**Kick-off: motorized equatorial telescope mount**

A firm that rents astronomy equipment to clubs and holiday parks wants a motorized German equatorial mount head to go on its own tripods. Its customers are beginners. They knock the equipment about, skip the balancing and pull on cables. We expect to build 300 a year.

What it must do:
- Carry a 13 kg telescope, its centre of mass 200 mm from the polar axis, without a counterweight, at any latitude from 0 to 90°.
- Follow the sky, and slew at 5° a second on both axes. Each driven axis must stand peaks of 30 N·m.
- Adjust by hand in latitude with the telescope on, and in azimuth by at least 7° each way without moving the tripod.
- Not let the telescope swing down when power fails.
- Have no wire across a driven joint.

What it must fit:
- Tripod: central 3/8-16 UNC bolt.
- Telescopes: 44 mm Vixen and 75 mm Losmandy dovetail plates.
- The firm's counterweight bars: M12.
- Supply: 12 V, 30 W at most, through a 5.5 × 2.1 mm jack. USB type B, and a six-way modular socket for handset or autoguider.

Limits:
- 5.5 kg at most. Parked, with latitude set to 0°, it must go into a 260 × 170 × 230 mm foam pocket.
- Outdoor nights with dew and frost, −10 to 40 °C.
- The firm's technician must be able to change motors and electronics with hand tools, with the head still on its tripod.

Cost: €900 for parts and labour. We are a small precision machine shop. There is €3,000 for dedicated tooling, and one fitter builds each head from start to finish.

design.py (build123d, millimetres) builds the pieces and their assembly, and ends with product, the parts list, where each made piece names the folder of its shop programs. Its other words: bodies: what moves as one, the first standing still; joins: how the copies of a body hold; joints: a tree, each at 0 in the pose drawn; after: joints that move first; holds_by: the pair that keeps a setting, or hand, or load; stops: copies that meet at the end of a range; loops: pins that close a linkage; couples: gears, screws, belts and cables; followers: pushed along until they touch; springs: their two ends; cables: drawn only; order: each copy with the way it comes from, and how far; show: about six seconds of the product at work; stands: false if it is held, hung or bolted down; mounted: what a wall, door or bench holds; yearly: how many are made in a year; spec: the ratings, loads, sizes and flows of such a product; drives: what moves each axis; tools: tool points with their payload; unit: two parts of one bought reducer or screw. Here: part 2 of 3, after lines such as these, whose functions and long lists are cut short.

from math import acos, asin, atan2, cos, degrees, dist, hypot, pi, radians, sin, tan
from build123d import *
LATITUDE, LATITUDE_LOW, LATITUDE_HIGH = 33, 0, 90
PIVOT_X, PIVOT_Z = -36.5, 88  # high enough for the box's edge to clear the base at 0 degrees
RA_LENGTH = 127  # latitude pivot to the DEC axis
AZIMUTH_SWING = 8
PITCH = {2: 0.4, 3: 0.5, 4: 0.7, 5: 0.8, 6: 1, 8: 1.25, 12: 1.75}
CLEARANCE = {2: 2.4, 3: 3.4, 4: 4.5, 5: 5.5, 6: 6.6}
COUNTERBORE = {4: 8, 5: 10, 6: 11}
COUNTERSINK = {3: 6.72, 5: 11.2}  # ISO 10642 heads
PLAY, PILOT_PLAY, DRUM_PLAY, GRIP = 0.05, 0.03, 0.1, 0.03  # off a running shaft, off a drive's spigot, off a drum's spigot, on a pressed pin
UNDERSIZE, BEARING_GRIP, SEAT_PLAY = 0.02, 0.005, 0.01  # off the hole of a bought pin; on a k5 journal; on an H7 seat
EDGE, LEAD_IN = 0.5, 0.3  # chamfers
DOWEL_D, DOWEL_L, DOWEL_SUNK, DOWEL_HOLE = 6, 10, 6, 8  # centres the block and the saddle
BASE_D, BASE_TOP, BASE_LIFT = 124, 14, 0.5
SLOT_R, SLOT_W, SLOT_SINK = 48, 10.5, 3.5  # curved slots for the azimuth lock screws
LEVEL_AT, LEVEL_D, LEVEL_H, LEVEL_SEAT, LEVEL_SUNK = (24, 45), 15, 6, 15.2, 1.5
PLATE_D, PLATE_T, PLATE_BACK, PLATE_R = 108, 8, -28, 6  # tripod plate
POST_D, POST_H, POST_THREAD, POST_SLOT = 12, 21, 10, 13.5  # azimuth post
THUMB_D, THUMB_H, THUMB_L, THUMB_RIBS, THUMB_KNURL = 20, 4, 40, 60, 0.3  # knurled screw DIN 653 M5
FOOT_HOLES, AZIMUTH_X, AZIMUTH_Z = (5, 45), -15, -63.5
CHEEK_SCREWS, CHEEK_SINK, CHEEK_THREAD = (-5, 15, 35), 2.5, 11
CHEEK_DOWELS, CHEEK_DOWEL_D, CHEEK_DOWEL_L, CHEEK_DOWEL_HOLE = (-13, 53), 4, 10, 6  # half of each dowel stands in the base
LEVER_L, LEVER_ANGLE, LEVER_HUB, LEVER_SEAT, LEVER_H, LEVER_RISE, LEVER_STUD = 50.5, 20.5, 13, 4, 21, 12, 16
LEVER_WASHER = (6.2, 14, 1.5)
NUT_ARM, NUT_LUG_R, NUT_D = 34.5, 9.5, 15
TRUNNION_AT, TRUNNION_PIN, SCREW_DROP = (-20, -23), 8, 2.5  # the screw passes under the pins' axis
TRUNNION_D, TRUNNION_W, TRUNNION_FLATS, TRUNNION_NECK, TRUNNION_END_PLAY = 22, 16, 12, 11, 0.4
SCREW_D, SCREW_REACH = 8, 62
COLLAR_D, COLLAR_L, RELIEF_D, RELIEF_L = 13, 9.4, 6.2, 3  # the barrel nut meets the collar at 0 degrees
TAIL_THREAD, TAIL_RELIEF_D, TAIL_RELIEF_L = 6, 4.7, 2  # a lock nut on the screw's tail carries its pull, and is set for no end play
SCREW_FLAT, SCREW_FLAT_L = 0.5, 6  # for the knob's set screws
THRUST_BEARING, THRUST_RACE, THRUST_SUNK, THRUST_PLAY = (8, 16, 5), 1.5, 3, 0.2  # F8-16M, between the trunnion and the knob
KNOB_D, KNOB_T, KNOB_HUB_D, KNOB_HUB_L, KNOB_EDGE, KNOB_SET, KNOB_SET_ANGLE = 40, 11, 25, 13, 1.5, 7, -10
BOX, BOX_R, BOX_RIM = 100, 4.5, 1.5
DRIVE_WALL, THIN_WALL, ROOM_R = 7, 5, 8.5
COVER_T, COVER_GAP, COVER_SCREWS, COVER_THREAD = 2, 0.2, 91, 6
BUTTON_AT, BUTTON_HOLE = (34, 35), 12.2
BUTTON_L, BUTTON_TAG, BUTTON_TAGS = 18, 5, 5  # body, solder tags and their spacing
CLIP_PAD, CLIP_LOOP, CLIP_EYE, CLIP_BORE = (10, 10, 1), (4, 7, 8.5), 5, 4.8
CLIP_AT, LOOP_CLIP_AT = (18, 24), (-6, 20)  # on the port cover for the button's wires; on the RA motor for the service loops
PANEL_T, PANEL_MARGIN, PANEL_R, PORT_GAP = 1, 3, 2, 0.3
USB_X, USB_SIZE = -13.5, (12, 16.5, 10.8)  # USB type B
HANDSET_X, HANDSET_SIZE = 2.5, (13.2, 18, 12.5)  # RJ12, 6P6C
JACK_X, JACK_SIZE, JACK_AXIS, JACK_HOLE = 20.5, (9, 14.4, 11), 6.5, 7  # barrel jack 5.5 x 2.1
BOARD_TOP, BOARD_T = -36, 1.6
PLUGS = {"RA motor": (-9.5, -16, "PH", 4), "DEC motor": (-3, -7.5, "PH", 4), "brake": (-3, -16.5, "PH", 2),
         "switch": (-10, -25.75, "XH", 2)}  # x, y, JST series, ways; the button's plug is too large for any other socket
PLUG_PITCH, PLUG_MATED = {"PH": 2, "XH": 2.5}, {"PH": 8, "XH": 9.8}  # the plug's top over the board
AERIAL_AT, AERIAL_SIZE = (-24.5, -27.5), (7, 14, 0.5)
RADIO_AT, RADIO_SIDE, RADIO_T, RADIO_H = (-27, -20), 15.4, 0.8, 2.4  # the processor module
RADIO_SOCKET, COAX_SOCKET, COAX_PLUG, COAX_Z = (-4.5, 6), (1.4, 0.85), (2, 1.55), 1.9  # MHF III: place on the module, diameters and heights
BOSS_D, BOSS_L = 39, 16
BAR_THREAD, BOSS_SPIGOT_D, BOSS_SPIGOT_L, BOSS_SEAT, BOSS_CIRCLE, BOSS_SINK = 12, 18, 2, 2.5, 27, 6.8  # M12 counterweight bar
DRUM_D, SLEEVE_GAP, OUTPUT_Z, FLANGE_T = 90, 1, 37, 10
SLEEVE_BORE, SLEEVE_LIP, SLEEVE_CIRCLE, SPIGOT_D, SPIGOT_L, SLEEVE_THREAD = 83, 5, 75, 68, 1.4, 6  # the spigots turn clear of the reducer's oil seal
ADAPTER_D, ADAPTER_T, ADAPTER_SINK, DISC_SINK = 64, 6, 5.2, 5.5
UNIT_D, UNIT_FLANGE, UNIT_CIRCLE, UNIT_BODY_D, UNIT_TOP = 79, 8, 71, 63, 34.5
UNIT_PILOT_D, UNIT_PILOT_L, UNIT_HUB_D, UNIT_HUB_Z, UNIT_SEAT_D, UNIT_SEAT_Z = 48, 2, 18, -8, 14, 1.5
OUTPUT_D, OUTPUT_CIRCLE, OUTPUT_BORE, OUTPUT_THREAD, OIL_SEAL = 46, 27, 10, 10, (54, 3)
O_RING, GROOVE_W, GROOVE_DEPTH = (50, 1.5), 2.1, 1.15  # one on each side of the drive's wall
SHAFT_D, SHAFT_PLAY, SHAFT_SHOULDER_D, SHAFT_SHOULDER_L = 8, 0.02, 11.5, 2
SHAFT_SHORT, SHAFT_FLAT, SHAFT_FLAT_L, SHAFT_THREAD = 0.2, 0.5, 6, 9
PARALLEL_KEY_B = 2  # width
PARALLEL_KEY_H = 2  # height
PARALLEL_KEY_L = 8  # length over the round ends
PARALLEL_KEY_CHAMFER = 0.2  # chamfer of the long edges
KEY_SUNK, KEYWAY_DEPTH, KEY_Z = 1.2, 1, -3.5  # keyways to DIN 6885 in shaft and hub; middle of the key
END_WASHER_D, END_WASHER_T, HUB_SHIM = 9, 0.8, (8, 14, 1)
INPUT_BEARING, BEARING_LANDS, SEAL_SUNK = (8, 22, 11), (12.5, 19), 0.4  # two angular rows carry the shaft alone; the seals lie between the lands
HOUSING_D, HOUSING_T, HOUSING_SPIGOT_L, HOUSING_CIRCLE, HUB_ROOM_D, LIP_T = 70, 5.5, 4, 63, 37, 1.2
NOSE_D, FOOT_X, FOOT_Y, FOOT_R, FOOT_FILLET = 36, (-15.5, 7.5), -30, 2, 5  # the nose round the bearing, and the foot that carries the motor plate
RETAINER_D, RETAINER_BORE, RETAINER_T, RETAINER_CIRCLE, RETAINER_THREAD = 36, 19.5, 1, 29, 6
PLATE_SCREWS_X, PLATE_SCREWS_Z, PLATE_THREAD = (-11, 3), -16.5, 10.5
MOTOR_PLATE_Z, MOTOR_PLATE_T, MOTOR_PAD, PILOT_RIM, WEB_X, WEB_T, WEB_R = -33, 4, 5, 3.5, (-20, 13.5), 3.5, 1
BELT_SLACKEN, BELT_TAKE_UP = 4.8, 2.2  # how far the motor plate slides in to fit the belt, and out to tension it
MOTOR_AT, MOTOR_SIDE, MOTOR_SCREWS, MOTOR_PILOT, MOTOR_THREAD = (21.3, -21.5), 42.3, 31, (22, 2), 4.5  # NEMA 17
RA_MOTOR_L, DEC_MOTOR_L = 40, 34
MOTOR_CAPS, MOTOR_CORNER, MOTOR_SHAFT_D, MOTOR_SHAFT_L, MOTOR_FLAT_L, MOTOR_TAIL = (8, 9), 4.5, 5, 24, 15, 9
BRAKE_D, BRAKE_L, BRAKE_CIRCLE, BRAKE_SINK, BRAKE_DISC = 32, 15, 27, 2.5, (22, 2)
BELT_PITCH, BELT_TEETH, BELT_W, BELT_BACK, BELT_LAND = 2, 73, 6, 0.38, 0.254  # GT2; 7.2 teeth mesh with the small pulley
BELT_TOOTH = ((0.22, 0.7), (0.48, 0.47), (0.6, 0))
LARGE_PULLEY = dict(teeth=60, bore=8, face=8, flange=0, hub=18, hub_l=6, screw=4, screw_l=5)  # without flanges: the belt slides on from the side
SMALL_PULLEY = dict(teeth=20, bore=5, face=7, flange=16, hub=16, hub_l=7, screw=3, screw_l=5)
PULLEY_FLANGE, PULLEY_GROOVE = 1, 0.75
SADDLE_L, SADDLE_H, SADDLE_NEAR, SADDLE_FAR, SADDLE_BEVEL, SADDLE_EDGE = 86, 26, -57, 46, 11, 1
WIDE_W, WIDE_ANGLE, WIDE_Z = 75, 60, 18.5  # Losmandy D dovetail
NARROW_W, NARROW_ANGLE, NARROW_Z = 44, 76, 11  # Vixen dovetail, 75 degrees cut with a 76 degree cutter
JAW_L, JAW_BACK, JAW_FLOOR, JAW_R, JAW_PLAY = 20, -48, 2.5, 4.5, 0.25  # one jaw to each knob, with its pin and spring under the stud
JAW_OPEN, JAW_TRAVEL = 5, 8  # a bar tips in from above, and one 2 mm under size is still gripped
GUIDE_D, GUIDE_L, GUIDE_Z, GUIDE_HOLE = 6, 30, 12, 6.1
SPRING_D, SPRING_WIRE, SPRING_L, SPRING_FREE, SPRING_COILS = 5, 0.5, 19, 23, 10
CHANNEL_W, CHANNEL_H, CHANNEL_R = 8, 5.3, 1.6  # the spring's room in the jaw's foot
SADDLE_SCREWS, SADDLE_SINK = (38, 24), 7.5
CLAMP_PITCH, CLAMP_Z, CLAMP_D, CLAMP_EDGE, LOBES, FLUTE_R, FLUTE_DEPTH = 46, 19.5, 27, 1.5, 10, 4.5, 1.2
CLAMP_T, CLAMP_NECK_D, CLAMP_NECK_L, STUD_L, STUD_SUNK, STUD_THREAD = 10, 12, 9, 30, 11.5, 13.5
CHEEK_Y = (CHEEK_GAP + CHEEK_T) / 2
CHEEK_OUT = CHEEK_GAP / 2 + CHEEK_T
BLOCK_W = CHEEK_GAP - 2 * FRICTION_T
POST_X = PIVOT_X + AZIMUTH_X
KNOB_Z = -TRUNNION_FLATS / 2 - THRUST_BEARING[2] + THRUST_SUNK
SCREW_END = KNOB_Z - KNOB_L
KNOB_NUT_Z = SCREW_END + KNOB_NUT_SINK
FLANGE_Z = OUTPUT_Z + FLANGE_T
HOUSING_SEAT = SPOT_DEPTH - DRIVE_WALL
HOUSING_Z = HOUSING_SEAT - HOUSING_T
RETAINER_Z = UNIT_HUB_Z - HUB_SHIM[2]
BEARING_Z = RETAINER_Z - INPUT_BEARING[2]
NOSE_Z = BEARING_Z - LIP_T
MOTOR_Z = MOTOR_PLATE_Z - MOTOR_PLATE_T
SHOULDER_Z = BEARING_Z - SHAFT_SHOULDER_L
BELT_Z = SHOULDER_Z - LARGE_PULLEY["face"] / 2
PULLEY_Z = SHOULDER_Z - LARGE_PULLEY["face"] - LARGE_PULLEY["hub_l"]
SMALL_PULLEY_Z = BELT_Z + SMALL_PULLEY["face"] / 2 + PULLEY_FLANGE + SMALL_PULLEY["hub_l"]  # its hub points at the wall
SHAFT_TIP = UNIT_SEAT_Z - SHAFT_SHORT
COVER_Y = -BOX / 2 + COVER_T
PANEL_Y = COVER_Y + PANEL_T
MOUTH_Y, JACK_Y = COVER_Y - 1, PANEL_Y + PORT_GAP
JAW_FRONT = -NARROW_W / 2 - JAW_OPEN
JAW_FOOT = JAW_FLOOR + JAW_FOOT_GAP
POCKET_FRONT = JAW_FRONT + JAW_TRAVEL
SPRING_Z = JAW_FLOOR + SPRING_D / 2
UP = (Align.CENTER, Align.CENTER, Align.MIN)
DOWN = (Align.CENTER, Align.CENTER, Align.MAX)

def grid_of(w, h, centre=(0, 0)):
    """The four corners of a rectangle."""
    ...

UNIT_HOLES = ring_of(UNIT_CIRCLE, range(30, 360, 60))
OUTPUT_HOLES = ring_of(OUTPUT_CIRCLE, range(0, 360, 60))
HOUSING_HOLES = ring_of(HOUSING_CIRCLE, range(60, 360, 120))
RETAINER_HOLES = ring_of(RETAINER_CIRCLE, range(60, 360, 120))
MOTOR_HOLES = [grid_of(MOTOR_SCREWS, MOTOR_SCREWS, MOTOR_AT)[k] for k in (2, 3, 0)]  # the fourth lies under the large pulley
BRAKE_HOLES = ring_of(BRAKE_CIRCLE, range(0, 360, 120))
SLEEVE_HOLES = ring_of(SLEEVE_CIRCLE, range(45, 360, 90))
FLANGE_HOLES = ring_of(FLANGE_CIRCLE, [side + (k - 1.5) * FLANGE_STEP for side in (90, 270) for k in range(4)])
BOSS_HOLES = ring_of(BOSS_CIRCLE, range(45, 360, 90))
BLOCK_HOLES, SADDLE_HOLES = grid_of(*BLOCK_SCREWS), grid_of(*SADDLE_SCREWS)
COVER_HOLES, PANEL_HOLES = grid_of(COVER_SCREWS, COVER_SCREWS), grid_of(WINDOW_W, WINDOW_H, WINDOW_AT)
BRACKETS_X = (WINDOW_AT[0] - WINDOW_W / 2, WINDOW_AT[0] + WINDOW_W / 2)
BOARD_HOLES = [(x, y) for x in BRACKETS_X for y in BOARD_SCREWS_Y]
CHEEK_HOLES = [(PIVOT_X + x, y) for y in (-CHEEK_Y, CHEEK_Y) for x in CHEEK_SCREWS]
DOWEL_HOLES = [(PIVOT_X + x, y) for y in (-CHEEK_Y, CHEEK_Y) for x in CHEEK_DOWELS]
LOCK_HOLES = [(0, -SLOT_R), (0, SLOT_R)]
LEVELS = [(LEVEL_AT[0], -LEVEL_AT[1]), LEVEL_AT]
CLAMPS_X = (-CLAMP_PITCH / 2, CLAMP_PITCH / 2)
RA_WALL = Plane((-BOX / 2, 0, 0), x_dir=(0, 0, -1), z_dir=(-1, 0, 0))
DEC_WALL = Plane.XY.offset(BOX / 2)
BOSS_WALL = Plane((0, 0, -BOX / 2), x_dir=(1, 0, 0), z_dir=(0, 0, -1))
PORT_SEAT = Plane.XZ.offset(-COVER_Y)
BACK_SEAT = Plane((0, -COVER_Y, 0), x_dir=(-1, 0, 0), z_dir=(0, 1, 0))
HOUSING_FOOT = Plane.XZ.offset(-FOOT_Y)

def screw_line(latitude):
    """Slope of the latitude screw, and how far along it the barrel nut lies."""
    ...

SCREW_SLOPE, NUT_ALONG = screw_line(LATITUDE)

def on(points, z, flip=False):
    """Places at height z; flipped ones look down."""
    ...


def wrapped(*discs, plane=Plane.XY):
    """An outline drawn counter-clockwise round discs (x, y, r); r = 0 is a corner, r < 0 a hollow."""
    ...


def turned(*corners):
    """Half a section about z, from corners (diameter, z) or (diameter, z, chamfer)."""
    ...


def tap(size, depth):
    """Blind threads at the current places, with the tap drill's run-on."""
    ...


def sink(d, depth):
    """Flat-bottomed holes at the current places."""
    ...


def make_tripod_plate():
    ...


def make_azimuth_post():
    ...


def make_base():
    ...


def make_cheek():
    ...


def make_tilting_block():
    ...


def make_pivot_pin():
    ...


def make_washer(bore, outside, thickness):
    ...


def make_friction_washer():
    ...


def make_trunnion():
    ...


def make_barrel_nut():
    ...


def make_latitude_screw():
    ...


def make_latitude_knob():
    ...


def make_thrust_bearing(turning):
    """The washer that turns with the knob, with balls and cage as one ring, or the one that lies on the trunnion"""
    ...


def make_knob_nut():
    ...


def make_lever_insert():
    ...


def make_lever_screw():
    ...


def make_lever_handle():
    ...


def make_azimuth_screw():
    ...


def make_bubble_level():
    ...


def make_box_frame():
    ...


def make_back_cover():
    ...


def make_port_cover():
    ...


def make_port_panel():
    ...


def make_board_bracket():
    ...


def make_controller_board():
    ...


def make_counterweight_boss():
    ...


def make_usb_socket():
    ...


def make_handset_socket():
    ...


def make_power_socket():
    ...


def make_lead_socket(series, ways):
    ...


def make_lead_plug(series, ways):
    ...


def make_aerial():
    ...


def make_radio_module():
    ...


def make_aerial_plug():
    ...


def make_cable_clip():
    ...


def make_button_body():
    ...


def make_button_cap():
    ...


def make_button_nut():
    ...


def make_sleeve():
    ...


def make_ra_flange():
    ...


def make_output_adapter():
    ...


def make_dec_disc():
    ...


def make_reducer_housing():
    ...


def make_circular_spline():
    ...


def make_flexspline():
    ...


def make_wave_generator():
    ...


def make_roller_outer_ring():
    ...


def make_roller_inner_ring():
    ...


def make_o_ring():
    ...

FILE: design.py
# Belt stage


def make_bearing_housing():
    spigot, top, seat, lip = UNIT_PILOT_D - PILOT_PLAY, HOUSING_SEAT + HOUSING_SPIGOT_L, INPUT_BEARING[1] + SEAT_PLAY, BEARING_LANDS[1]
    with BuildPart() as housing:
        revolve(turned((0, HOUSING_Z), (HOUSING_D, HOUSING_Z), (HOUSING_D, HOUSING_SEAT, EDGE), (spigot, HOUSING_SEAT), (spigot, top, EDGE), (0, top)), Axis.Z)
        with BuildSketch(Plane.XY.offset(NOSE_Z)) as nose:
            Circle(NOSE_D / 2)
            with Locations((FOOT_X[0], FOOT_Y)):
                Rectangle(FOOT_X[1] - FOOT_X[0], -FOOT_Y, align=(Align.MIN, Align.MIN))
            fillet([v for v in nose.vertices() if FOOT_Y + 1 < v.Y < -1], FOOT_FILLET)
            fillet(nose.vertices().group_by(Axis.Y)[0], FOOT_R)
        extrude(amount=HOUSING_Z - NOSE_Z)
        revolve(turned((0, NOSE_Z), (lip, NOSE_Z), (lip, BEARING_Z), (seat, BEARING_Z), (seat, RETAINER_Z - LEAD_IN), (seat + 2 * LEAD_IN, RETAINER_Z),
                       (HUB_ROOM_D, RETAINER_Z), (HUB_ROOM_D, top - LEAD_IN), (HUB_ROOM_D + 2 * LEAD_IN, top), (0, top)), Axis.Z, mode=Mode.SUBTRACT)
        with BuildSketch(Plane.XY.offset(HOUSING_SEAT)):
            Circle(O_RING[0] / 2 + GROOVE_W)
            Circle(O_RING[0] / 2, mode=Mode.SUBTRACT)
        extrude(amount=-GROOVE_DEPTH, mode=Mode.SUBTRACT)
        with Locations(*on(HOUSING_HOLES, HOUSING_SEAT)):
            sink(3, HOUSING_T)
        with Locations(*on(RETAINER_HOLES, RETAINER_Z)):
            tap(3, RETAINER_THREAD)
        with Locations(HOUSING_FOOT), Locations(*[(x, PLATE_SCREWS_Z) for x in PLATE_SCREWS_X]):
            tap(4, PLATE_THREAD)
    return housing.part


def make_bearing_retainer():
    with BuildPart() as retainer:
        with BuildSketch():
            Circle(RETAINER_D / 2)
            Circle(RETAINER_BORE / 2, mode=Mode.SUBTRACT)
            with Locations(*RETAINER_HOLES):
                Circle(CLEARANCE[3] / 2, mode=Mode.SUBTRACT)
        extrude(amount=RETAINER_T)
    return retainer.part


def make_input_shaft():
    slip, journal = SHAFT_D - SHAFT_PLAY, INPUT_BEARING[0] + BEARING_GRIP
    with BuildPart() as shaft:
        revolve(turned((0, PULLEY_Z), (slip, PULLEY_Z, LEAD_IN), (slip, SHOULDER_Z), (SHAFT_SHOULDER_D, SHOULDER_Z), (SHAFT_SHOULDER_D, BEARING_Z), (journal, BEARING_Z),
                       (journal, RETAINER_Z - EDGE), (slip, RETAINER_Z), (slip, SHAFT_TIP, LEAD_IN), (0, SHAFT_TIP)), Axis.Z)
        with Locations((0, 0, SHAFT_TIP)):
            tap(3, SHAFT_THREAD)
        with BuildSketch(Plane.YZ.offset(SHAFT_D / 2 - KEY_SUNK)), Locations((0, KEY_Z)):
            SlotOverall(PARALLEL_KEY_L, PARALLEL_KEY_B, rotation=90)
        extrude(amount=PARALLEL_KEY_H, mode=Mode.SUBTRACT)
        with Locations((SHAFT_D / 2 - SHAFT_FLAT, 0, PULLEY_Z)):
            Box(1, SHAFT_D, SHAFT_FLAT_L, align=(Align.MIN, Align.CENTER, Align.MIN), mode=Mode.SUBTRACT)
    return shaft.part


def make_parallel_key_key():
    with BuildPart() as key:
        with BuildSketch():
            SlotOverall(PARALLEL_KEY_L, PARALLEL_KEY_B)
        extrude(amount=PARALLEL_KEY_H)
        chamfer(key.faces().sort_by(Axis.Z)[0].edges() + key.faces().sort_by(Axis.Z)[-1].edges(), PARALLEL_KEY_CHAMFER)
    return key.part


def make_motor_plate():
    (left, right), back = WEB_X, FOOT_Y - WEB_T
    outline = wrapped((left + WEB_R, FOOT_Y - WEB_R, WEB_R), (left + WEB_R, back + WEB_R, WEB_R), *[(*at, MOTOR_PAD) for at in MOTOR_HOLES],
                      (*MOTOR_AT, MOTOR_PILOT[0] / 2 + PILOT_RIM), plane=Plane.XY.offset(MOTOR_Z))
    with BuildPart() as plate:
        extrude(outline, MOTOR_PLATE_T)
        with BuildSketch(Plane.XY.offset(MOTOR_PLATE_Z)), Locations((left, back)):  # the web lies on the housing's foot, and its end slides along the flange
            RectangleRounded(right - left, WEB_T, WEB_R, align=(Align.MIN, Align.MIN))
        extrude(amount=HOUSING_Z - MOTOR_PLATE_Z)
        with BuildSketch(HOUSING_FOOT), Locations(*[(x + (BELT_SLACKEN - BELT_TAKE_UP) / 2, PLATE_SCREWS_Z) for x in PLATE_SCREWS_X]):
            SlotCenterToCenter(BELT_SLACKEN + BELT_TAKE_UP, CLEARANCE[4])
        extrude(amount=WEB_T, mode=Mode.SUBTRACT)
        with Locations(*on([MOTOR_AT], MOTOR_PLATE_Z)):
            sink(MOTOR_PILOT[0] + 0.1, MOTOR_PLATE_T)
        with Locations(*on(MOTOR_HOLES, MOTOR_PLATE_Z)):
            sink(CLEARANCE[3], MOTOR_PLATE_T)
    return plate.part


def make_bearing_ring(outer):
    """The input bearing's inner ring, or its outer ring with the balls and both seals."""
    (bore, outside, width), (inner_land, outer_land) = INPUT_BEARING, BEARING_LANDS
    lips = inner_land + 0.2
    with BuildPart() as ring:
        if outer:
            revolve(turned((lips, SEAL_SUNK), (outer_land, SEAL_SUNK), (outer_land, 0), (outside, 0, LEAD_IN), (outside, width, LEAD_IN), (outer_land, width),
                           (outer_land, width - SEAL_SUNK), (lips, width - SEAL_SUNK)), Axis.Z)
        else:
            revolve(turned((bore, 0, LEAD_IN), (inner_land, 0), (inner_land, width), (bore, width, LEAD_IN)), Axis.Z)
    return ring.part


def motor_slice(top, length):
    """The outline of the motor's square body, at the lower end of a length to extrude."""
    with BuildSketch(Plane.XY.offset(top - length)) as square:
        Rectangle(MOTOR_SIDE, MOTOR_SIDE)
        chamfer(square.vertices(), MOTOR_CORNER)
    return square.sketch


def make_motor_case(body_l, braked):
    front, rear = MOTOR_CAPS
    with BuildPart() as case:
        extrude(motor_slice(0, body_l), body_l)
        with BuildSketch(Plane.XY.offset(rear - body_l)), PolarLocations(MOTOR_SIDE * 0.6, 4, 45):  # the laminations' corners are cut back further
            Rectangle(MOTOR_CORNER, MOTOR_SIDE, align=(Align.MIN, Align.CENTER))
        extrude(amount=body_l - front - rear, mode=Mode.SUBTRACT)
        Cylinder(MOTOR_PILOT[0] / 2, MOTOR_PILOT[1], align=UP)
        with Locations((0, 0, MOTOR_PILOT[1])):
            sink(MOTOR_SHAFT_D + 0.1, body_l + MOTOR_PILOT[1] - (0 if braked else 1))
        with Locations(*grid_of(MOTOR_SCREWS, MOTOR_SCREWS)):
            sink(3, MOTOR_THREAD)
        with Locations((-MOTOR_SIDE / 2, 0, rear / 2 - body_l)):  # lead grommet
            Box(2, 8, 5)
        if braked:
            with Locations(*on(BRAKE_HOLES, -body_l, flip=True)):
                sink(2, MOTOR_THREAD)
    return case.part


def make_motor_shaft(body_l, braked):
    end = -body_l - MOTOR_TAIL if braked else 2 - body_l
    with BuildPart() as shaft:
        revolve(turned((0, end), (MOTOR_SHAFT_D, end, LEAD_IN), (MOTOR_SHAFT_D, MOTOR_SHAFT_L, LEAD_IN), (0, MOTOR_SHAFT_L)), Axis.Z)
        for low, length in [(MOTOR_SHAFT_L - MOTOR_FLAT_L, MOTOR_FLAT_L)] + [(end, MOTOR_TAIL)] * braked:
            with Locations((MOTOR_SHAFT_D / 2 - SHAFT_FLAT, 0, low)):
                Box(1, MOTOR_SHAFT_D, length, align=(Align.MIN, Align.CENTER, Align.MIN), mode=Mode.SUBTRACT)
    return shaft.part


def make_brake_body():
    disc_d, disc_t = BRAKE_DISC
    with BuildPart() as body:  # flange, armature, springs and coil
        revolve(turned((10, 0), (BRAKE_D, 0), (BRAKE_D, -BRAKE_L, EDGE), (10, -BRAKE_L), (10, -2 - disc_t), (disc_d + 1, -2 - disc_t), (disc_d + 1, -2), (10, -2)), Axis.Z)
        with Locations(*on(BRAKE_HOLES, -BRAKE_L, flip=True)):
            sink(CLEARANCE[2], BRAKE_L)
            sink(4.2, BRAKE_SINK)
    return body.part


def make_brake_rotor():
    disc_d, disc_t = BRAKE_DISC
    with BuildPart() as rotor:
        revolve(turned((0, -1), (9, -1), (9, -2), (disc_d, -2), (disc_d, -2 - disc_t), (9, -2 - disc_t), (9, -MOTOR_TAIL), (0, -MOTOR_TAIL)), Axis.Z)
        with BuildSketch():  # D bore
            Circle(MOTOR_SHAFT_D / 2)
            with Locations((MOTOR_SHAFT_D / 2 - SHAFT_FLAT, 0)):
                Rectangle(1, MOTOR_SHAFT_D, align=(Align.MIN, Align.CENTER), mode=Mode.SUBTRACT)
        extrude(amount=-MOTOR_TAIL, mode=Mode.SUBTRACT)
    return rotor.part


LARGE_R, SMALL_R = [p["teeth"] * BELT_PITCH / (2 * pi) for p in (LARGE_PULLEY, SMALL_PULLEY)]
CENTRES, BELT_WAY = hypot(*MOTOR_AT), degrees(atan2(MOTOR_AT[1], MOTOR_AT[0]))
BELT_LEAN = asin((LARGE_R - SMALL_R) / CENTRES)
BELT_RUN = CENTRES * cos(BELT_LEAN)


def belt_point(s, h):
    """The point s along the belt, clockwise from where it leaves the large pulley, and h outside its pitch line."""
    a, wrap = BELT_LEAN, SMALL_R * (pi - 2 * BELT_LEAN)
    if s < BELT_RUN:
        return (LARGE_R + h) * sin(a) + s * cos(a), (LARGE_R + h) * cos(a) - s * sin(a)
    if (s := s - BELT_RUN) < wrap:
        return CENTRES + (SMALL_R + h) * sin(a + s / SMALL_R), (SMALL_R + h) * cos(a + s / SMALL_R)
    if (s := s - wrap) < BELT_RUN:
        return CENTRES + (SMALL_R + h) * sin(a) - s * cos(a), -(SMALL_R + h) * cos(a) - s * sin(a)
    t = a - (s - BELT_RUN) / LARGE_R
    return (LARGE_R + h) * sin(t), -(LARGE_R + h) * cos(t)


def make_belt():
    tooth = [(-u, h) for u, h in BELT_TOOTH[::-1]] + list(BELT_TOOTH)
    with BuildPart() as belt:
        with BuildSketch():
            add(wrapped((0, 0, LARGE_R + BELT_BACK), (CENTRES, 0, SMALL_R + BELT_BACK)))
            Polygon(*[belt_point((k + 0.5) * BELT_PITCH + u, -BELT_LAND - h) for k in range(BELT_TEETH) for u, h in tooth][::-1], align=None, mode=Mode.SUBTRACT)
        extrude(amount=BELT_W / 2, both=True)
    return belt.part


# Each pulley is drawn with its grooves on the belt's teeth
LARGE_PHASE = BELT_WAY + 90 - degrees(BELT_LEAN) + 180 / LARGE_PULLEY["teeth"]
SMALL_PHASE = degrees(BELT_LEAN + (BELT_PITCH / 2 - BELT_RUN % BELT_PITCH) / SMALL_R) - BELT_WAY  # it stands upside down


def make_pulley(phase, teeth, bore, face, flange, hub, hub_l, screw, screw_l):
    radius, low = teeth * BELT_PITCH / (2 * pi) - BELT_LAND, hub_l + (PULLEY_FLANGE if flange else 0)
    with BuildPart() as pulley:
        with BuildSketch(Plane.XY.offset(low)):
            Circle(radius)
            with PolarLocations(radius - PULLEY_GROOVE, teeth, phase):
                RectangleRounded(2, 1.25, 0.5, align=(Align.MIN, Align.CENTER), mode=Mode.SUBTRACT)
        extrude(amount=face)
        if flange:
            with Locations((0, 0, hub_l), (0, 0, low + face)):
                Cylinder(flange / 2, PULLEY_FLANGE, align=UP)
        Cylinder(hub / 2, hub_l, align=UP)
        Hole(bore / 2)
        with Locations((0, 0, hub_l / 2)), PolarLocations(0, 2, 0, 180):
            Cylinder(screw / 2, hub, rotation=(0, 90, 0), align=UP, mode=Mode.SUBTRACT)
    return pulley.part


def set_screw_places(bore, flat, z, length):
    """Two set screws at 90 degrees; flat holds the depth of the flat under each, 0 for none."""
    return [Rot(0, 0, a) * Pos(bore / 2 - f + length, 0, z) * Rot(0, 90, 0) for a, f in zip((0, 90), flat)]


# Saddle


def flank(root, low, high, angle):
    """The two corners (y, z) of a dovetail's flank, from its root up."""
    lean = (high - low) / tan(radians(angle))
    return [(root, low), (root - lean if root > 0 else root + lean, high)]


def make_saddle():
    x, bevel, wide_open = SADDLE_L / 2, SADDLE_BEVEL, -WIDE_W / 2 - JAW_OPEN
    with BuildPart() as saddle:
        with BuildSketch():
            Polygon((x, SADDLE_FAR), (-x, SADDLE_FAR), (-x, SADDLE_NEAR + bevel), (bevel - x, SADDLE_NEAR), (x - bevel, SADDLE_NEAR), (x, SADDLE_NEAR + bevel), align=None)
        extrude(amount=SADDLE_H)
        chamfer(saddle.faces().filter_by(Axis.Z).edges(), SADDLE_EDGE)
        with BuildSketch(Plane.YZ):
            Polygon(*flank(NARROW_W / 2, NARROW_Z, WIDE_Z, NARROW_ANGLE), *flank(WIDE_W / 2, WIDE_Z, SADDLE_H, WIDE_ANGLE),
                    (wide_open, SADDLE_H), (wide_open, WIDE_Z), (JAW_FRONT, WIDE_Z), (JAW_FRONT, NARROW_Z), align=None)
        extrude(amount=x, both=True, mode=Mode.SUBTRACT)
        with BuildSketch(Plane.XY.offset(JAW_FLOOR)), Locations(*[(at, JAW_BACK) for at in CLAMPS_X]):
            RectangleRounded(JAW_L + 2 * JAW_PLAY, POCKET_FRONT - JAW_BACK, JAW_R, align=(Align.CENTER, Align.MIN))
        extrude(amount=SADDLE_H, mode=Mode.SUBTRACT)
        with Locations(Plane.XZ.offset(-SADDLE_NEAR)):
            for d, z in ((6, CLAMP_Z), (GUIDE_D - UNDERSIZE, GUIDE_Z)):
                with Locations(*[(at, z) for at in CLAMPS_X]):
                    sink(d, JAW_BACK - SADDLE_NEAR)
        with Locations(*on(SADDLE_HOLES, NARROW_Z)):
            sink(CLEARANCE[6], NARROW_Z)
            sink(COUNTERBORE[6], SADDLE_SINK)
        Hole((DOWEL_D + PLAY) / 2)
    return saddle.part


def make_jaw():
    with BuildPart() as jaw:
        with BuildSketch(Plane.YZ):
            Polygon((JAW_BACK, NARROW_Z), *flank(JAW_FRONT, NARROW_Z, WIDE_Z, NARROW_ANGLE), *flank(-WIDE_W / 2 - JAW_OPEN, WIDE_Z, SADDLE_H, WIDE_ANGLE), (JAW_BACK, SADDLE_H), align=None)
        extrude(amount=JAW_L / 2, both=True)
        fillet(jaw.edges().filter_by(Axis.Z).group_by(Axis.Y)[0], JAW_R)
        with BuildSketch(Plane.XY.offset(JAW_FOOT)), Locations((0, JAW_BACK)):  # the foot
            RectangleRounded(JAW_L, JAW_FRONT - JAW_BACK, JAW_R, align=(Align.CENTER, Align.MIN))
        extrude(amount=NARROW_Z - JAW_FOOT)
        with BuildSketch(Plane.XY.offset(JAW_FLOOR)), Locations((0, POCKET_FRONT - SPRING_L)):
            RectangleRounded(CHANNEL_W, SPRING_L, CHANNEL_R, align=(Align.CENTER, Align.MIN))
        extrude(amount=CHANNEL_H, mode=Mode.SUBTRACT)
        with Locations(Plane.XZ.offset(-JAW_BACK)), Locations((0, GUIDE_Z)):
            Hole(GUIDE_HOLE / 2)
    return jaw.part


def make_jaw_spring():
    return make_washer(SPRING_D - 2 * SPRING_WIRE, SPRING_D, SPRING_L)


def make_clamp_knob():
    top = CLAMP_NECK_L + CLAMP_T
    with BuildPart() as knob:
        revolve(turned((0, 0), (CLAMP_NECK_D, 0, EDGE), (CLAMP_NECK_D, CLAMP_NECK_L), (CLAMP_D, CLAMP_NECK_L, EDGE), (CLAMP_D, top, CLAMP_EDGE), (0, top)), Axis.Z)
        with PolarLocations(CLAMP_D / 2 - FLUTE_DEPTH + FLUTE_R, LOBES):
            Hole(FLUTE_R, 2 * top)
        with Locations(*on([(0, 0)], 0, flip=True)):
            tap(6, STUD_THREAD)
    return knob.part


# Standard fasteners


def hex_socket(across, top, depth):
    with BuildSketch(Plane.XY.offset(top - depth)) as socket:
        RegularPolygon(across / 2, 6, major_radius=False)
    extrude(socket.sketch, depth, mode=Mode.SUBTRACT)


def make_cap_screw(d, length):
    head, key = {2: (3.8, 1.5), 3: (5.5, 2.5), 4: (7, 3), 5: (8.5, 4), 6: (10, 5)}[d]
    with BuildPart() as screw:
        revolve(turned((0, -length), (d, -length, 0.1 * d), (d, 0), (head, 0), (head, d, 0.1 * d), (0, d)), Axis.Z)
        hex_socket(key, d, 0.55 * d)
    return screw.part


def make_button_screw(d, length):
    head, key, h = {3: (5.7, 2, 1.65), 4: (7.6, 2.5, 2.2), 5: (9.5, 3, 2.75)}[d]
    with BuildPart() as screw:
        with BuildSketch(Plane.XZ):
            with BuildLine():
                Polyline((0.65 * key, h), (0, h), (0, -length), (0.4 * d, -length), (d / 2, 0.1 * d - length), (d / 2, 0), (head / 2, 0), (head / 2, 0.15 * h))
                RadiusArc((head / 2, 0.15 * h), (0.65 * key, h), -0.6 * head)
            make_face()
        revolve(axis=Axis.Z)
        hex_socket(key, h, 0.6 * h)
    return screw.part


def make_countersunk_screw(d, length):
    with BuildPart() as screw:
        revolve(turned((0, -length), (d, -length, 0.1 * d), (d, (d - COUNTERSINK[d]) / 2), (COUNTERSINK[d], 0), (0, 0)), Axis.Z)
        hex_socket({3: 2, 5: 3}[d], 0, 0.44 * d)
    return screw.part


def make_set_screw(d, length):
    with BuildPart() as screw:
        revolve(turned((0, -length), (d, -length, 0.1 * d), (d, 0), (0, 0)), Axis.Z)
        hex_socket(d / 2, 0, min(0.39 * length, d))
    return screw.part


def make_shaft_screw():
    with BuildPart() as screw:
        add(make_cap_screw(3, 8))
        Cylinder(END_WASHER_D / 2, END_WASHER_T, align=DOWN)  # its captive washer
    return screw.part


def make_dowel(d, length):
    with BuildPart() as pin:
        revolve(turned((0, 0), (d, 0, 0.1 * d), (d, length, 0.1 * d), (0, length)), Axis.Z)
    return pin.part


# Where things stand
TO_NEAR, TO_FAR = Rot(90, 0, 0), Rot(-90, 0, 0)  # z turned to -y, to +y
PIVOT = Pos(PIVOT_X, 0, PIVOT_Z)
TILT = PIVOT * Rot(0, -LATITUDE, 0)
BODY = TILT * Pos(RA_LENGTH, 0, 0)
DRIVES = RA, DEC = BODY * RA_WALL.location, BODY * DEC_WALL.location
MOTORS = [drive * Pos(*MOTOR_AT, MOTOR_Z) for drive in DRIVES]
SMALL_PULLEYS = [drive * Pos(*MOTOR_AT, SMALL_PULLEY_Z) * Rot(180, 0, -90) for drive in DRIVES]
BRAKE = MOTORS[0] * Pos(0, 0, -RA_MOTOR_L)
BOSS, PORTS, BACK = BODY * BOSS_WALL.location, BODY * PORT_SEAT.location, BODY * BACK_SEAT.location
BUTTON = PORTS * Pos(*BUTTON_AT, COVER_T)
BOARD = BODY * Pos(0, 0, BOARD_TOP)
RA_MOTOR_TOP = MOTOR_SIDE / 2 - MOTOR_AT[0]
CLIPS = [PORTS * Pos(*CLIP_AT), BODY * Pos(*LOOP_CLIP_AT, RA_MOTOR_TOP) * Rot(180, 0, 90)]
RADIO = BOARD * Pos(*RADIO_AT)
SOCKETS = {name: BOARD * Pos(x, y) for name, (x, y, *_) in PLUGS.items()}
SADDLE = DEC * Pos(0, 0, FLANGE_Z)
CLAMPS = [SADDLE * Pos(x, JAW_BACK - STUD_L + STUD_SUNK, CLAMP_Z) * TO_NEAR for x in CLAMPS_X]
TRUNNION = PIVOT * Pos(TRUNNION_AT[0], 0, TRUNNION_AT[1]) * Rot(0, -SCREW_SLOPE, 0)
SCREW = TRUNNION * Pos(0, 0, -SCREW_DROP) * Rot(0, 90, 0) * Rot(0, 0, -90 - KNOB_SET_ANGLE - 90)
NUT = TRUNNION * Pos(NUT_ALONG, 0, -SCREW_DROP)
LEVER = PIVOT * Pos(0, -CHEEK_OUT - LEVER_WASHER[2], 0) * TO_NEAR * Rot(0, 0, LEVER_ANGLE - 90)
THUMBS = [Pos(POST_X, 0, PIVOT_Z + AZIMUTH_Z) * side * Pos(0, 0, POST_D / 2 + THUMB_L) for side in (TO_NEAR, TO_FAR)]


def placed(piece, frames, places=(Location(),)):
    """Copies of a piece at the same places in each frame."""
    return [frame * place * piece for frame in frames for place in places]


if __name__ == "__main__":
    world, m3_button = [Location()], make_button_screw(3, 6)
    assembly = Compound(children=[
        Location() * make_tripod_plate(),  # Tripod plate-1
        Pos(POST_X, 0, PLATE_T) * make_azimuth_post(),  # Azimuth post-1
        Location((POST_X, 0, 0), (180, 0, 0)) * make_countersunk_screw(5, 16),  # Post screw, thread lock-1
        *placed(make_button_screw(5, 10), world, on(LOCK_HOLES, BASE_TOP - SLOT_SINK)),  # Azimuth lock screw
        Location() * make_base(),  # Base-1
        *placed(make_bubble_level(), world, on(LEVELS, BASE_TOP - LEVEL_SUNK)),  # Bubble level
        *placed(make_cheek(), [PIVOT], [Pos(0, -CHEEK_Y, 0), Pos(0, CHEEK_Y, 0)]),  # Cheek
        *placed(make_button_screw(4, 12), world, on(CHEEK_HOLES, PLATE_T + CHEEK_SINK, flip=True)),  # Cheek screw, thread lock
        *placed(make_dowel(CHEEK_DOWEL_D, CHEEK_DOWEL_L), world, on(DOWEL_HOLES, BASE_TOP - CHEEK_DOWEL_L / 2)),  # Cheek dowel
        *placed(make_azimuth_screw(), THUMBS),  # Azimuth screw
        PIVOT * TO_FAR * Pos(0, 0, CHEEK_OUT) * make_pivot_pin(),  # Pivot pin-1
        *placed(make_friction_washer(), [PIVOT * TO_NEAR, PIVOT * TO_FAR], [Pos(0, 0, BLOCK_W / 2)]),  # Friction washer
        LEVER * Pos(0, 0, -LEVER_WASHER[2]) * make_washer(*LEVER_WASHER),  # Lever washer-1
        LEVER * make_lever_insert(),  # Lock lever insert-1
        LEVER * make_lever_handle(),  # Lock lever handle-1
        LEVER * make_lever_screw(),  # Lock lever screw-1
        TRUNNION * TO_NEAR * make_trunnion(),  # Trunnion-1
        NUT * TO_NEAR * make_barrel_nut(),  # Barrel nut-1
        SCREW * make_latitude_screw(),  # Latitude screw-1
        SCREW * Pos(0, 0, -TRUNNION_FLATS / 2 - THRUST_RACE) * make_thrust_bearing(False),  # Thrust bearing housing washer-1
        SCREW * Pos(0, 0, KNOB_Z - THRUST_SUNK) * make_thrust_bearing(True),  # Thrust bearing shaft washer-1
        SCREW * Pos(0, 0, KNOB_Z) * Rot(180, 0, 0) * make_latitude_knob(),  # Latitude knob-1
        SCREW * Pos(0, 0, KNOB_NUT_Z) * Rot(180, 0, 0) * make_knob_nut(),  # Knob nut-1
        *placed(make_set_screw(4, 6), [SCREW], set_screw_places(SCREW_D, (SCREW_FLAT, SCREW_FLAT), KNOB_Z - KNOB_SET, 6)),  # Knob set screw, thread lock
        TILT * make_tilting_block(),  # Tilting block-1
        *placed(make_dowel(DOWEL_D, DOWEL_L), [RA * Pos(0, 0, FLANGE_Z + DOWEL_SUNK - DOWEL_L), DEC * Pos(0, 0, FLANGE_Z - DOWEL_SUNK)]),  # Centre dowel
        RA * make_ra_flange(),  # RA flange-1
        *placed(make_cap_screw(5, 12), [RA], on(BLOCK_HOLES, OUTPUT_Z + ADAPTER_T, flip=True)),  # Block screw
        *placed(make_cap_screw(3, 10), [RA], on(FLANGE_HOLES, FLANGE_Z)),  # Flange screw
        RA * make_output_adapter(),  # Output adapter-1
        *placed(make_countersunk_screw(5, 14), [RA], on(OUTPUT_HOLES, OUTPUT_Z + ADAPTER_T)),  # Adapter screw
        *placed(make_sleeve(), DRIVES),  # Sleeve
        *placed(make_cap_screw(3, 10), DRIVES, on(SLEEVE_HOLES, OUTPUT_Z - SLEEVE_LIP, flip=True)),  # Sleeve screw
        *placed(make_reducer_housing(), DRIVES),  # Reducer housing
        *placed(make_circular_spline(), DRIVES),  # Circular spline
        *placed(make_flexspline(), DRIVES),  # Flexspline
        *placed(make_wave_generator(), DRIVES),  # Wave generator
        *placed(make_roller_outer_ring(), DRIVES),  # Crossed roller bearing outer ring
        *placed(make_roller_inner_ring(), DRIVES),  # Crossed roller bearing inner ring
        *placed(make_washer(OUTPUT_D, *OIL_SEAL), DRIVES, [Pos(0, 0, UNIT_TOP - OIL_SEAL[1])]),  # Oil seal
        *placed(make_cap_screw(4, 14), DRIVES, on(UNIT_HOLES, UNIT_FLANGE)),  # Reducer screw
        *placed(make_o_ring(), DRIVES, [Pos(0, 0, z - GROOVE_DEPTH / 2) for z in (HOUSING_SEAT, 0)]),  # O-ring
        BODY * make_box_frame(),  # Box frame-1
        *placed(make_bearing_housing(), DRIVES),  # Bearing housing
        *placed(make_countersunk_screw(3, 12), DRIVES, on(HOUSING_HOLES, 0)),  # Housing screw
        *placed(make_bearing_ring(True), DRIVES, [Pos(0, 0, BEARING_Z)]),  # Input bearing outer ring
        *placed(make_bearing_ring(False), DRIVES, [Pos(0, 0, BEARING_Z)]),  # Input bearing inner ring
        *placed(make_bearing_retainer(), DRIVES, [Pos(0, 0, RETAINER_Z)]),  # Bearing retainer
        *placed(m3_button, DRIVES, on(RETAINER_HOLES, RETAINER_Z + RETAINER_T)),  # Retainer screw
        *placed(make_input_shaft(), DRIVES),  # Input shaft
        *placed(make_washer(*HUB_SHIM), DRIVES, [Pos(0, 0, RETAINER_Z)]),  # Hub shim

        *placed(make_parallel_key_key(), DRIVES, [Pos(SHAFT_D / 2 - KEY_SUNK, 0, KEY_Z) * Rot(0, 90, 0)]),  # Key
        *placed(make_shaft_screw(), DRIVES, [Pos(0, 0, UNIT_SEAT_Z + END_WASHER_T)]),  # Shaft screw, thread lock
        *placed(make_pulley(LARGE_PHASE, **LARGE_PULLEY), DRIVES, [Pos(0, 0, PULLEY_Z)]),  # Large pulley
        *placed(make_set_screw(4, 5), DRIVES, set_screw_places(SHAFT_D, (SHAFT_FLAT, SHAFT_PLAY / 2), PULLEY_Z + LARGE_PULLEY["hub_l"] / 2, 5)),  # Large pulley set screw, thread lock
        *placed(make_pulley(SMALL_PHASE, **SMALL_PULLEY), SMALL_PULLEYS),  # Small pulley
        *placed(make_set_screw(3, 5), MOTORS, set_screw_places(MOTOR_SHAFT_D, (SHAFT_FLAT, 0), SMALL_PULLEY_Z - MOTOR_Z - SMALL_PULLEY["hub_l"] / 2, 5)),  # Small pulley set screw, thread lock
        *placed(make_belt(), DRIVES, [Pos(0, 0, BELT_Z) * Rot(0, 0, BELT_WAY)]),  # Timing belt
        *placed(make_motor_plate(), DRIVES),  # Motor plate
        *placed(make_button_screw(4, 12), DRIVES, [HOUSING_FOOT.location * Pos(x, PLATE_SCREWS_Z, WEB_T) for x in PLATE_SCREWS_X]),  # Plate screw
        MOTORS[0] * make_motor_case(RA_MOTOR_L, True),  # RA motor case-1
        MOTORS[0] * make_motor_shaft(RA_MOTOR_L, True),  # RA motor shaft-1
        MOTORS[1] * make_motor_case(DEC_MOTOR_L, False),  # DEC motor case-1
        MOTORS[1] * make_motor_shaft(DEC_MOTOR_L, False),  # DEC motor shaft-1
        *placed(make_cap_screw(3, 8), DRIVES, on(MOTOR_HOLES, MOTOR_PLATE_Z)),  # Motor screw
        BRAKE * make_brake_body(),  # Brake body-1
        BRAKE * make_brake_rotor(),  # Brake rotor-1
        *placed(make_cap_screw(2, 16), [BRAKE], on(BRAKE_HOLES, BRAKE_SINK - BRAKE_L, flip=True)),  # Brake screw
        BOSS * make_counterweight_boss(),  # Counterweight boss-1
        *placed(make_cap_screw(4, 14), [BOSS], on(BOSS_HOLES, BOSS_L - BOSS_SINK)),  # Boss screw
        PORTS * make_port_cover(),  # Port cover-1
        BACK * make_back_cover(),  # Back cover-1
        *placed(m3_button, [PORTS, BACK], on(COVER_HOLES, COVER_T)),  # Cover screw
        PORTS * Pos(0, 0, -PANEL_T) * make_port_panel(),  # Port panel-1
        *placed(m3_button, [PORTS], on(PANEL_HOLES, COVER_T)),  # Panel screw
        PORTS * Pos(*AERIAL_AT, -PANEL_T) * make_aerial(),  # Aerial-1
        *placed(make_cable_clip(), CLIPS),  # Cable clip
        BUTTON * make_button_body(),  # Power button body-1
        BUTTON * make_button_cap(),  # Power button cap-1
        BUTTON * Pos(0, 0, -COVER_T) * make_button_nut(),  # Power button nut-1
        *placed(make_board_bracket(), [BODY], [Pos(x, 0, 0) for x in BRACKETS_X]),  # Board bracket
        BOARD * Pos(0, 0, -BOARD_T) * make_controller_board(),  # Controller board-1
        *placed(m3_button, [BOARD], on(BOARD_HOLES, 0)),  # Board screw
        RADIO * make_radio_module(),  # Radio module-1
        RADIO * Pos(*RADIO_SOCKET, RADIO_T) * make_aerial_plug(),  # Aerial plug-1
        BOARD * Pos(USB_X, MOUTH_Y, 0) * make_usb_socket(),  # USB socket-1
        BOARD * Pos(HANDSET_X, MOUTH_Y, 0) * make_handset_socket(),  # Handset socket-1
        BOARD * Pos(JACK_X, JACK_Y, 0) * make_power_socket(),  # Power socket-1
        *placed(make_lead_socket(*PLUGS["RA motor"][2:]), [SOCKETS["RA motor"], SOCKETS["DEC motor"]]),  # Motor socket
        *placed(make_lead_plug(*PLUGS["RA motor"][2:]), [SOCKETS["RA motor"], SOCKETS["DEC motor"]]),  # Motor plug
        SOCKETS["brake"] * make_lead_socket(*PLUGS["brake"][2:]),  # Two-way socket-1
        SOCKETS["brake"] * make_lead_plug(*PLUGS["brake"][2:]),  # Two-way plug-1
        SOCKETS["switch"] * make_lead_socket(*PLUGS["switch"][2:]),  # Button socket-1
        SOCKETS["switch"] * make_lead_plug(*PLUGS["switch"][2:]),  # Button plug-1
        DEC * make_dec_disc(),  # DEC disc-1
        *placed(make_cap_screw(5, 12), [DEC], on(OUTPUT_HOLES, FLANGE_Z - DISC_SINK)),  # Disc screw
        SADDLE * make_saddle(),  # Saddle-1
        *placed(make_cap_screw(6, 12), [SADDLE], on(SADDLE_HOLES, NARROW_Z - SADDLE_SINK)),  # Saddle screw, thread lock
        *placed(make_jaw(), [SADDLE], [Pos(x, 0, 0) for x in CLAMPS_X]),  # Saddle jaw
        *placed(make_dowel(GUIDE_D, GUIDE_L), [SADDLE], [Pos(x, SADDLE_NEAR, GUIDE_Z) * TO_FAR for x in CLAMPS_X]),  # Guide pin
        *placed(make_jaw_spring(), [SADDLE], [Pos(x, POCKET_FRONT, SPRING_Z) * TO_NEAR for x in CLAMPS_X]),  # Jaw spring
        *placed(make_clamp_knob(), CLAMPS),  # Clamp knob
        *placed(make_set_screw(6, STUD_L), CLAMPS, [Pos(0, 0, STUD_SUNK)]),  # Clamp stud
    ])


def point(frame, x=0, y=0, z=0):
    """A point of a frame, in the product's coordinates."""
    return [round(v, 4) for v in (frame * Pos(x, y, z)).position]


def way(frame, x=0, y=0, z=1):
    """A direction of a frame, in the product's coordinates."""
    return [round(v, 6) for v in (frame * Pos(x, y, z)).position - frame.position]


def each(name, count, group=0):
    """Names of count copies; group 1 gives the next so many."""
    return [f"{name}-{group * count + k + 1}" for k in range(count)]


def put(names, frame=Location(), direction=(0, 0, 1), travel=30):
    return {"put": [names] if isinstance(names, str) else names, "from": way(frame, *direction), "travel": travel}


def thread(male, d, start, end, pitch=None):
    return {"male": male, "d": d, "pitch": pitch or PITCH[d], "from": list(start), "to": list(end)}


def threads_down(d, points, top, depth):
    return [thread(False, d, (x, y, top), (x, y, top - depth)) for x, y in points]


def made(name, material="aluminium 6061-T6", finish="aluminium", **more):
    return {name: {"folder": name.lower().replace(" ", "_"), "material": material, "finish": finish, **more}}


def bought(name, article, material=None, finish=None, grams=None, **more):
    return {name: {k: v for k, v in dict(bought=article, material=material, finish=finish, grams=grams, **more).items() if v is not None}}


RED, STAINLESS, BLACK = "#a8141f anodised aluminium", "stainless steel", "blackened steel"
REDUCER = "strain wave reducer, housed cup unit 17, 100 to 1, high-torque grade, 31 N m, with crossed roller bearing"
RA_STEPPER = "NEMA 17 stepper motor, 42 x 40, D shaft 5 x 24, 0.42 N m, 1.7 A, with rear shaft"
DEC_STEPPER = "NEMA 17 stepper motor, 42 x 34, D shaft 5 x 24, 0.26 N m, 1.3 A"
BRAKE_UNIT = "spring-applied brake 0.15 N m, 12 V 4 W, bore 5, 32 x 15"
LEVER_UNIT = "adjustable clamping lever M6 x 16, lever 50 mm, zinc"
SWITCH = "panel push button 12 mm, latching, flush, 2 A"
INPUT_BEARING_UNIT = "double-row angular contact ball bearing 30/8-2RS C2, 8 x 22 x 11, with contact seals"
THRUST_UNIT = "thrust ball bearing F8-16M, 8 x 16 x 5, stainless"
REDUCER_PARTS = ("Reducer housing", "Circular spline", "Flexspline", "Crossed roller bearing outer ring", "Crossed roller bearing inner ring", "Oil seal")
MOTOR_THREADS = threads_down(3, grid_of(MOTOR_SCREWS, MOTOR_SCREWS), 0, MOTOR_THREAD)
AXES, ENDS = ("RA", "DEC"), ("rear", "front")
LEAD_SOCKETS, LEAD_PLUGS = [[*each(f"Motor {half}", 2), f"Two-way {half}-1", f"Button {half}-1"] for half in ("socket", "plug")]
IN, OUT = (0, 0, -1), (0, 0, 1)
NEAR, FAR, LEFT, RIGHT = (0, -1, 0), (0, 1, 0), (-1, 0, 0), (1, 0, 0)


def pulley_threads(bore, hub, hub_l, screw, **_):
    return [thread(False, screw, (x * (bore / 2 - SHAFT_FLAT), y * bore / 2, hub_l / 2), (x * hub / 2, y * hub / 2, hub_l / 2)) for x, y in ((1, 0), (0, 1))]


def of(k, *names):
    """The copies of these pieces that belong to drive k; (name, n) stands for n copies."""
    return [copy for name in names for copy in (each(name, 1, k) if isinstance(name, str) else each(*name, k))]


def cartridge_steps(k):
    """The input shaft is built into its housing on the bench; this is slid into the box and screwed from outside, and the reducer goes on over the wave generator."""
    axis, frame = AXES[k], DRIVES[k]
    lift = SHAFT_TIP + DRIVE_WALL + 0.3
    return [
        {"group": f"{axis} cartridge", "steps": [
            {"put": of(k, "Bearing housing")},
            {"group": f"{axis} shaft", "steps": [{"put": of(k, "Input shaft")}, put(of(k, "Input bearing outer ring", "Input bearing inner ring"), frame)]},
            put(f"@{axis} shaft", frame, travel=40),
            put(of(k, "Bearing retainer"), frame),
            put(of(k, ("Retainer screw", 3)), frame),
            put(of(k, "Hub shim"), frame),
            {"put": of(k, "Key"), "path": [way(frame, KEY_SUNK + 0.2, 0, 0), way(frame, 0, 0, 20)]},
            put(of(k, "Large pulley"), frame, IN),
            *[put(name, frame, side) for name, side in zip(each("Large pulley set screw, thread lock", 2, k), (RIGHT, FAR))],
            put(of(2 * k, "O-ring"), frame)]},
        {"put": [f"@{axis} cartridge"], "path": [way(frame, 0, 0, -lift), way(frame, 0, -BOX, 0)]},
        put(of(k, ("Housing screw", 3)), frame),
        put(of(k, "Wave generator"), frame),
        put(of(k, "Shaft screw, thread lock"), frame),
        put(of(2 * k + 1, "O-ring"), frame),
        put(of(k, *REDUCER_PARTS), frame),
        put(of(k, ("Reducer screw", 6)), frame, travel=50)]


def motor_steps(k):
    """A motor on its plate goes in through a cover's opening, and its belt is tensioned and changed from there."""
    axis, frame = AXES[k], DRIVES[k]
    extras = [put(["Brake body-1", "Brake rotor-1"], frame, IN), put(each("Brake screw", 3), frame, IN), put("Cable clip-2", frame, LEFT)] if axis == "RA" else []
    return [
        {"group": f"{axis} motor", "steps": [
            {"put": of(k, "Motor plate")},
            put([f"{axis} motor case-1", f"{axis} motor shaft-1"], frame, IN),
            put(of(k, ("Motor screw", 3)), frame),
            put(of(k, "Small pulley"), frame),
            *[put(name, frame, side) for name, side in zip(each("Small pulley set screw, thread lock", 2, k), (RIGHT, FAR))],
            *extras]},
        put(f"@{axis} motor", frame, NEAR, 60),
        # The belt hangs on the small pulley, is hooked over the large one's hub on the way in, and is slid onto its teeth while the plate stands slack
        {"put": of(k, "Timing belt"), "in_place": "wound"},
        put(of(k, ("Plate screw", 2)), frame, NEAR)]


def lead(d, colour, *points):
    """A lead inside the box, through points (x, y, z, direction) of the box."""
    return {"d": d, "finish": colour, "through": [["box", point(BODY, *p[:3]), way(BODY, *p[3])] for p in points]}


def into_plug(name, z, offset=0):
    """The last run of a lead: straight down from z into its plug."""
    x, y, series, _ = PLUGS[name]
    return (x, y + offset, z, IN), (x, y + offset, BOARD_TOP + PLUG_MATED[series], IN)


MOTOR_LEAD, WIRE, COAX, LEAD_BEND, WIRE_BEND = 2.4, 1.2, 0.81, 8, 5  # diameters and bend radii
LOOP_Z, LOOP_X, LOOP_Y = 18, -22, -37.5  # service loops, which let the plugs be fitted with the port cover 60 mm off the box
GROMMET_SIDE = MOTOR_AT[0] - MOTOR_SIDE / 2 - 1
RA_GROMMET, DEC_GROMMET = [BOX / 2 + MOTOR_Z - length + MOTOR_CAPS[1] / 2 for length in (RA_MOTOR_L, DEC_MOTOR_L)]
BRAKE_COIL = BRAKE_L - 4 - (BOX / 2 + MOTOR_Z - RA_MOTOR_L)
MOTOR_Y, TAGS_Y, CROSSING_Z = -MOTOR_AT[1], -BOX / 2 + BUTTON_L + BUTTON_TAG / 2, RA_MOTOR_TOP + CLIP_EYE


def looped_lead(d, colour, plug, start, bend, lane, level, offset=0):
    """A lead that arches up from the RA motor or its brake, and runs through the clip, in its lane and at its level, to its plug."""
    (x, z), (plug_x, plug_y, *_) = start, PLUGS[plug]
    turn, plug_y = MOTOR_Y + 2 * bend, plug_y + offset
    return lead(d, colour, (x, MOTOR_Y, z, OUT), (x, MOTOR_Y, LOOP_Z, OUT), (x, MOTOR_Y + bend, LOOP_Z + bend, FAR), (x, turn, LOOP_Z, IN), (x, turn, level + bend, IN),
                (x - bend, turn, level, LEFT), (lane + bend, turn, level, LEFT), (lane, turn - bend, level, NEAR), (lane, LOOP_CLIP_AT[1] - LEAD_BEND, level, NEAR),
                (plug_x, plug_y + bend, level, NEAR), *into_plug(plug, level - bend, offset))


def ra_motor_lead():
    return looped_lead(MOTOR_LEAD, "black plastic", "RA motor", (-RA_GROMMET, -GROMMET_SIDE), LEAD_BEND, LOOP_CLIP_AT[0] - WIRE * 0.8, CROSSING_Z)


def brake_wire(side, colour):
    return looped_lead(WIRE, colour, "brake", (BRAKE_COIL + side * WIRE, BRAKE_D / 2 - MOTOR_AT[0]), WIRE_BEND, LOOP_CLIP_AT[0] + WIRE, CROSSING_Z - side * WIRE * 0.6,
                       side * PLUG_PITCH[PLUGS["brake"][2]] / 2)


def dec_motor_lead():
    (x, y, *_), r, low = PLUGS["DEC motor"], LEAD_BEND, DEC_GROMMET
    between = (PLUGS["RA motor"][0] + x) / 2
    return lead(MOTOR_LEAD, "black plastic", (GROMMET_SIDE, -MOTOR_Y, low, LEFT), (LOOP_X + r, -MOTOR_Y, low, LEFT), (LOOP_X, LOOP_Y + r, low, NEAR), (LOOP_X, LOOP_Y, low + r, OUT),
                (LOOP_X + r, LOOP_Y, low + 2 * r, RIGHT), (between, LOOP_Y + r, low + 2 * r, FAR), (between, y - r - WIRE, low + 2 * r, FAR), *into_plug("DEC motor", low + r - 2 * WIRE))


def aerial_lead():
    x, y, z = RADIO_AT[0] + RADIO_SOCKET[0] - COAX_PLUG[0] / 2, RADIO_AT[1] + RADIO_SOCKET[1], BOARD_TOP + COAX_Z
    return lead(COAX, "grey plastic", (AERIAL_AT[0], PANEL_Y + AERIAL_SIZE[2], AERIAL_AT[1], FAR), (x - WIRE_BEND, y - WIRE_BEND, z + 2, FAR), (x, y, z, RIGHT))


def switch_wire(side, colour):
    (x, y, series, _), r = PLUGS["switch"], WIRE_BEND
    offset = -side * PLUG_PITCH[series] / 2
    tag, level, run = BUTTON_AT[0] + side * BUTTON_TAGS / 2, CLIP_AT[1], COVER_Y + CLIP_EYE + offset
    low = BOARD_TOP + PLUG_MATED[series] + r - side * WIRE / 2
    return lead(WIRE, colour, (tag, TAGS_Y, BUTTON_AT[1] - WIRE, IN), (tag, TAGS_Y, level + r, IN), (tag, TAGS_Y - r, level, NEAR), (tag, run + r, level, NEAR),
                (tag - r, run, level, LEFT), (x + r, run, level, LEFT), (x, run, level - r, IN), (x, run, low + 4 * r, IN), *into_plug("switch", low, offset))


def azimuth_turns(angle):
    """How far both azimuth screws turn, in degrees, to swing the base by this angle."""
    return -POST_X * sin(radians(angle)) / PITCH[5] * 360


AZIMUTH_TURNS = azimuth_turns(AZIMUTH_SWING)
JAW_TURNS = JAW_TRAVEL / PITCH[6] * 360
KNOB_TURNS = [(NUT_ALONG - screw_line(end)[1]) / PITCH[8] * 360 for end in (LATITUDE_HIGH, LATITUDE_LOW)]

product = {
    "name": "Motorized equatorial telescope mount, strain wave 17-100",
    "yearly": 300,
    "pieces": {
        **made("Tripod plate"), **made("Base"), **made("Cheek"), **made("Tilting block"), **made("RA flange"), **made("Output adapter"), **made("DEC disc"),
        **made("Box frame"), **made("Counterweight boss"), **made("Bearing housing"), **made("Motor plate"), **made("Board bracket"),
        **made("Saddle"), **made("Saddle jaw"), **made("Clamp knob"),
        **made("Sleeve", finish=RED), **made("Latitude knob", finish=RED),
        **made("Port cover", "aluminium 5052-H32", RED), **made("Back cover", "aluminium 5052-H32", RED),
        **made("Azimuth post", "stainless steel 303", STAINLESS), **made("Pivot pin", "stainless steel 303", STAINLESS),
        **made("Input shaft", "stainless steel 303", STAINLESS), **made("Bearing retainer", "stainless steel 304", STAINLESS),
        **made("Jaw spring", "stainless steel 304", STAINLESS),
        **made("Trunnion", "brass C360", "brass"),
        **made("Barrel nut", "brass C360", "brass", threads=[thread(False, SCREW_D, (-NUT_D / 2, 0, 0), (NUT_D / 2, 0, 0))]),
        **made("Latitude screw", "alloy steel 42CrMo4", BLACK, threads=[thread(True, SCREW_D, (0, 0, TRUNNION_FLATS / 2 + COLLAR_L + RELIEF_L), (0, 0, SCREW_REACH)),
                                                                          thread(True, TAIL_THREAD, (0, 0, KNOB_NUT_Z), (0, 0, SCREW_END))]),
        **made("Port panel", "PC", "black plastic"),
        **made("Controller board", "FR4", "green plastic"),
        **bought("Reducer housing", REDUCER, "aluminium", "grey steel", 110),
        **bought("Circular spline", REDUCER, "cast iron", "grey steel", 70),
        **bought("Flexspline", REDUCER, "alloy steel", "bright steel", 30),
        **bought("Wave generator", REDUCER, "bearing steel", "bright steel", 65),
        **bought("Crossed roller bearing outer ring", REDUCER, "bearing steel", "bright steel", 110),
        **bought("Crossed roller bearing inner ring", REDUCER, "bearing steel", "bright steel", 150, threads=threads_down(5, OUTPUT_HOLES, OUTPUT_Z, OUTPUT_THREAD)),
        **bought("Oil seal", REDUCER, "rubber NBR", "black rubber", 4),
        **bought("RA motor case", RA_STEPPER, "laminated steel", "black paint", 274,
                 threads=MOTOR_THREADS + threads_down(2, BRAKE_HOLES, MOTOR_THREAD - RA_MOTOR_L, MOTOR_THREAD)),
        **bought("RA motor shaft", RA_STEPPER, "stainless steel 303", "ground steel", 11),
        **bought("DEC motor case", DEC_STEPPER, "laminated steel", "black paint", 215, threads=MOTOR_THREADS),
        **bought("DEC motor shaft", DEC_STEPPER, "stainless steel 303", "ground steel", 8),
        **bought("Brake body", BRAKE_UNIT, "mild steel S235", "zinc steel", 62),
        **bought("Brake rotor", BRAKE_UNIT, "steel hub with linings", "black steel", 6),
        **bought("Large pulley", "timing pulley GT2, 60 teeth, 6 mm belt, bore 8, without flanges", "aluminium 6061", "aluminium", 26, threads=pulley_threads(**LARGE_PULLEY)),
        **bought("Small pulley", "timing pulley GT2, 20 teeth, 6 mm belt, bore 5", "aluminium 6061", "aluminium", 6, threads=pulley_threads(**SMALL_PULLEY)),
        **bought("Timing belt", "timing belt GT2, 2 mm pitch, 6 wide, endless, 146 long, 73 teeth", "rubber", "black rubber", 1.1, flexible=True),
        **bought("Input bearing outer ring", INPUT_BEARING_UNIT, "bearing steel", "bright steel", 14),
        **bought("Input bearing inner ring", INPUT_BEARING_UNIT, "bearing steel", "bright steel", 6),
        **bought("Thrust bearing housing washer", THRUST_UNIT, "stainless steel 440C", "bright steel", 1.5),
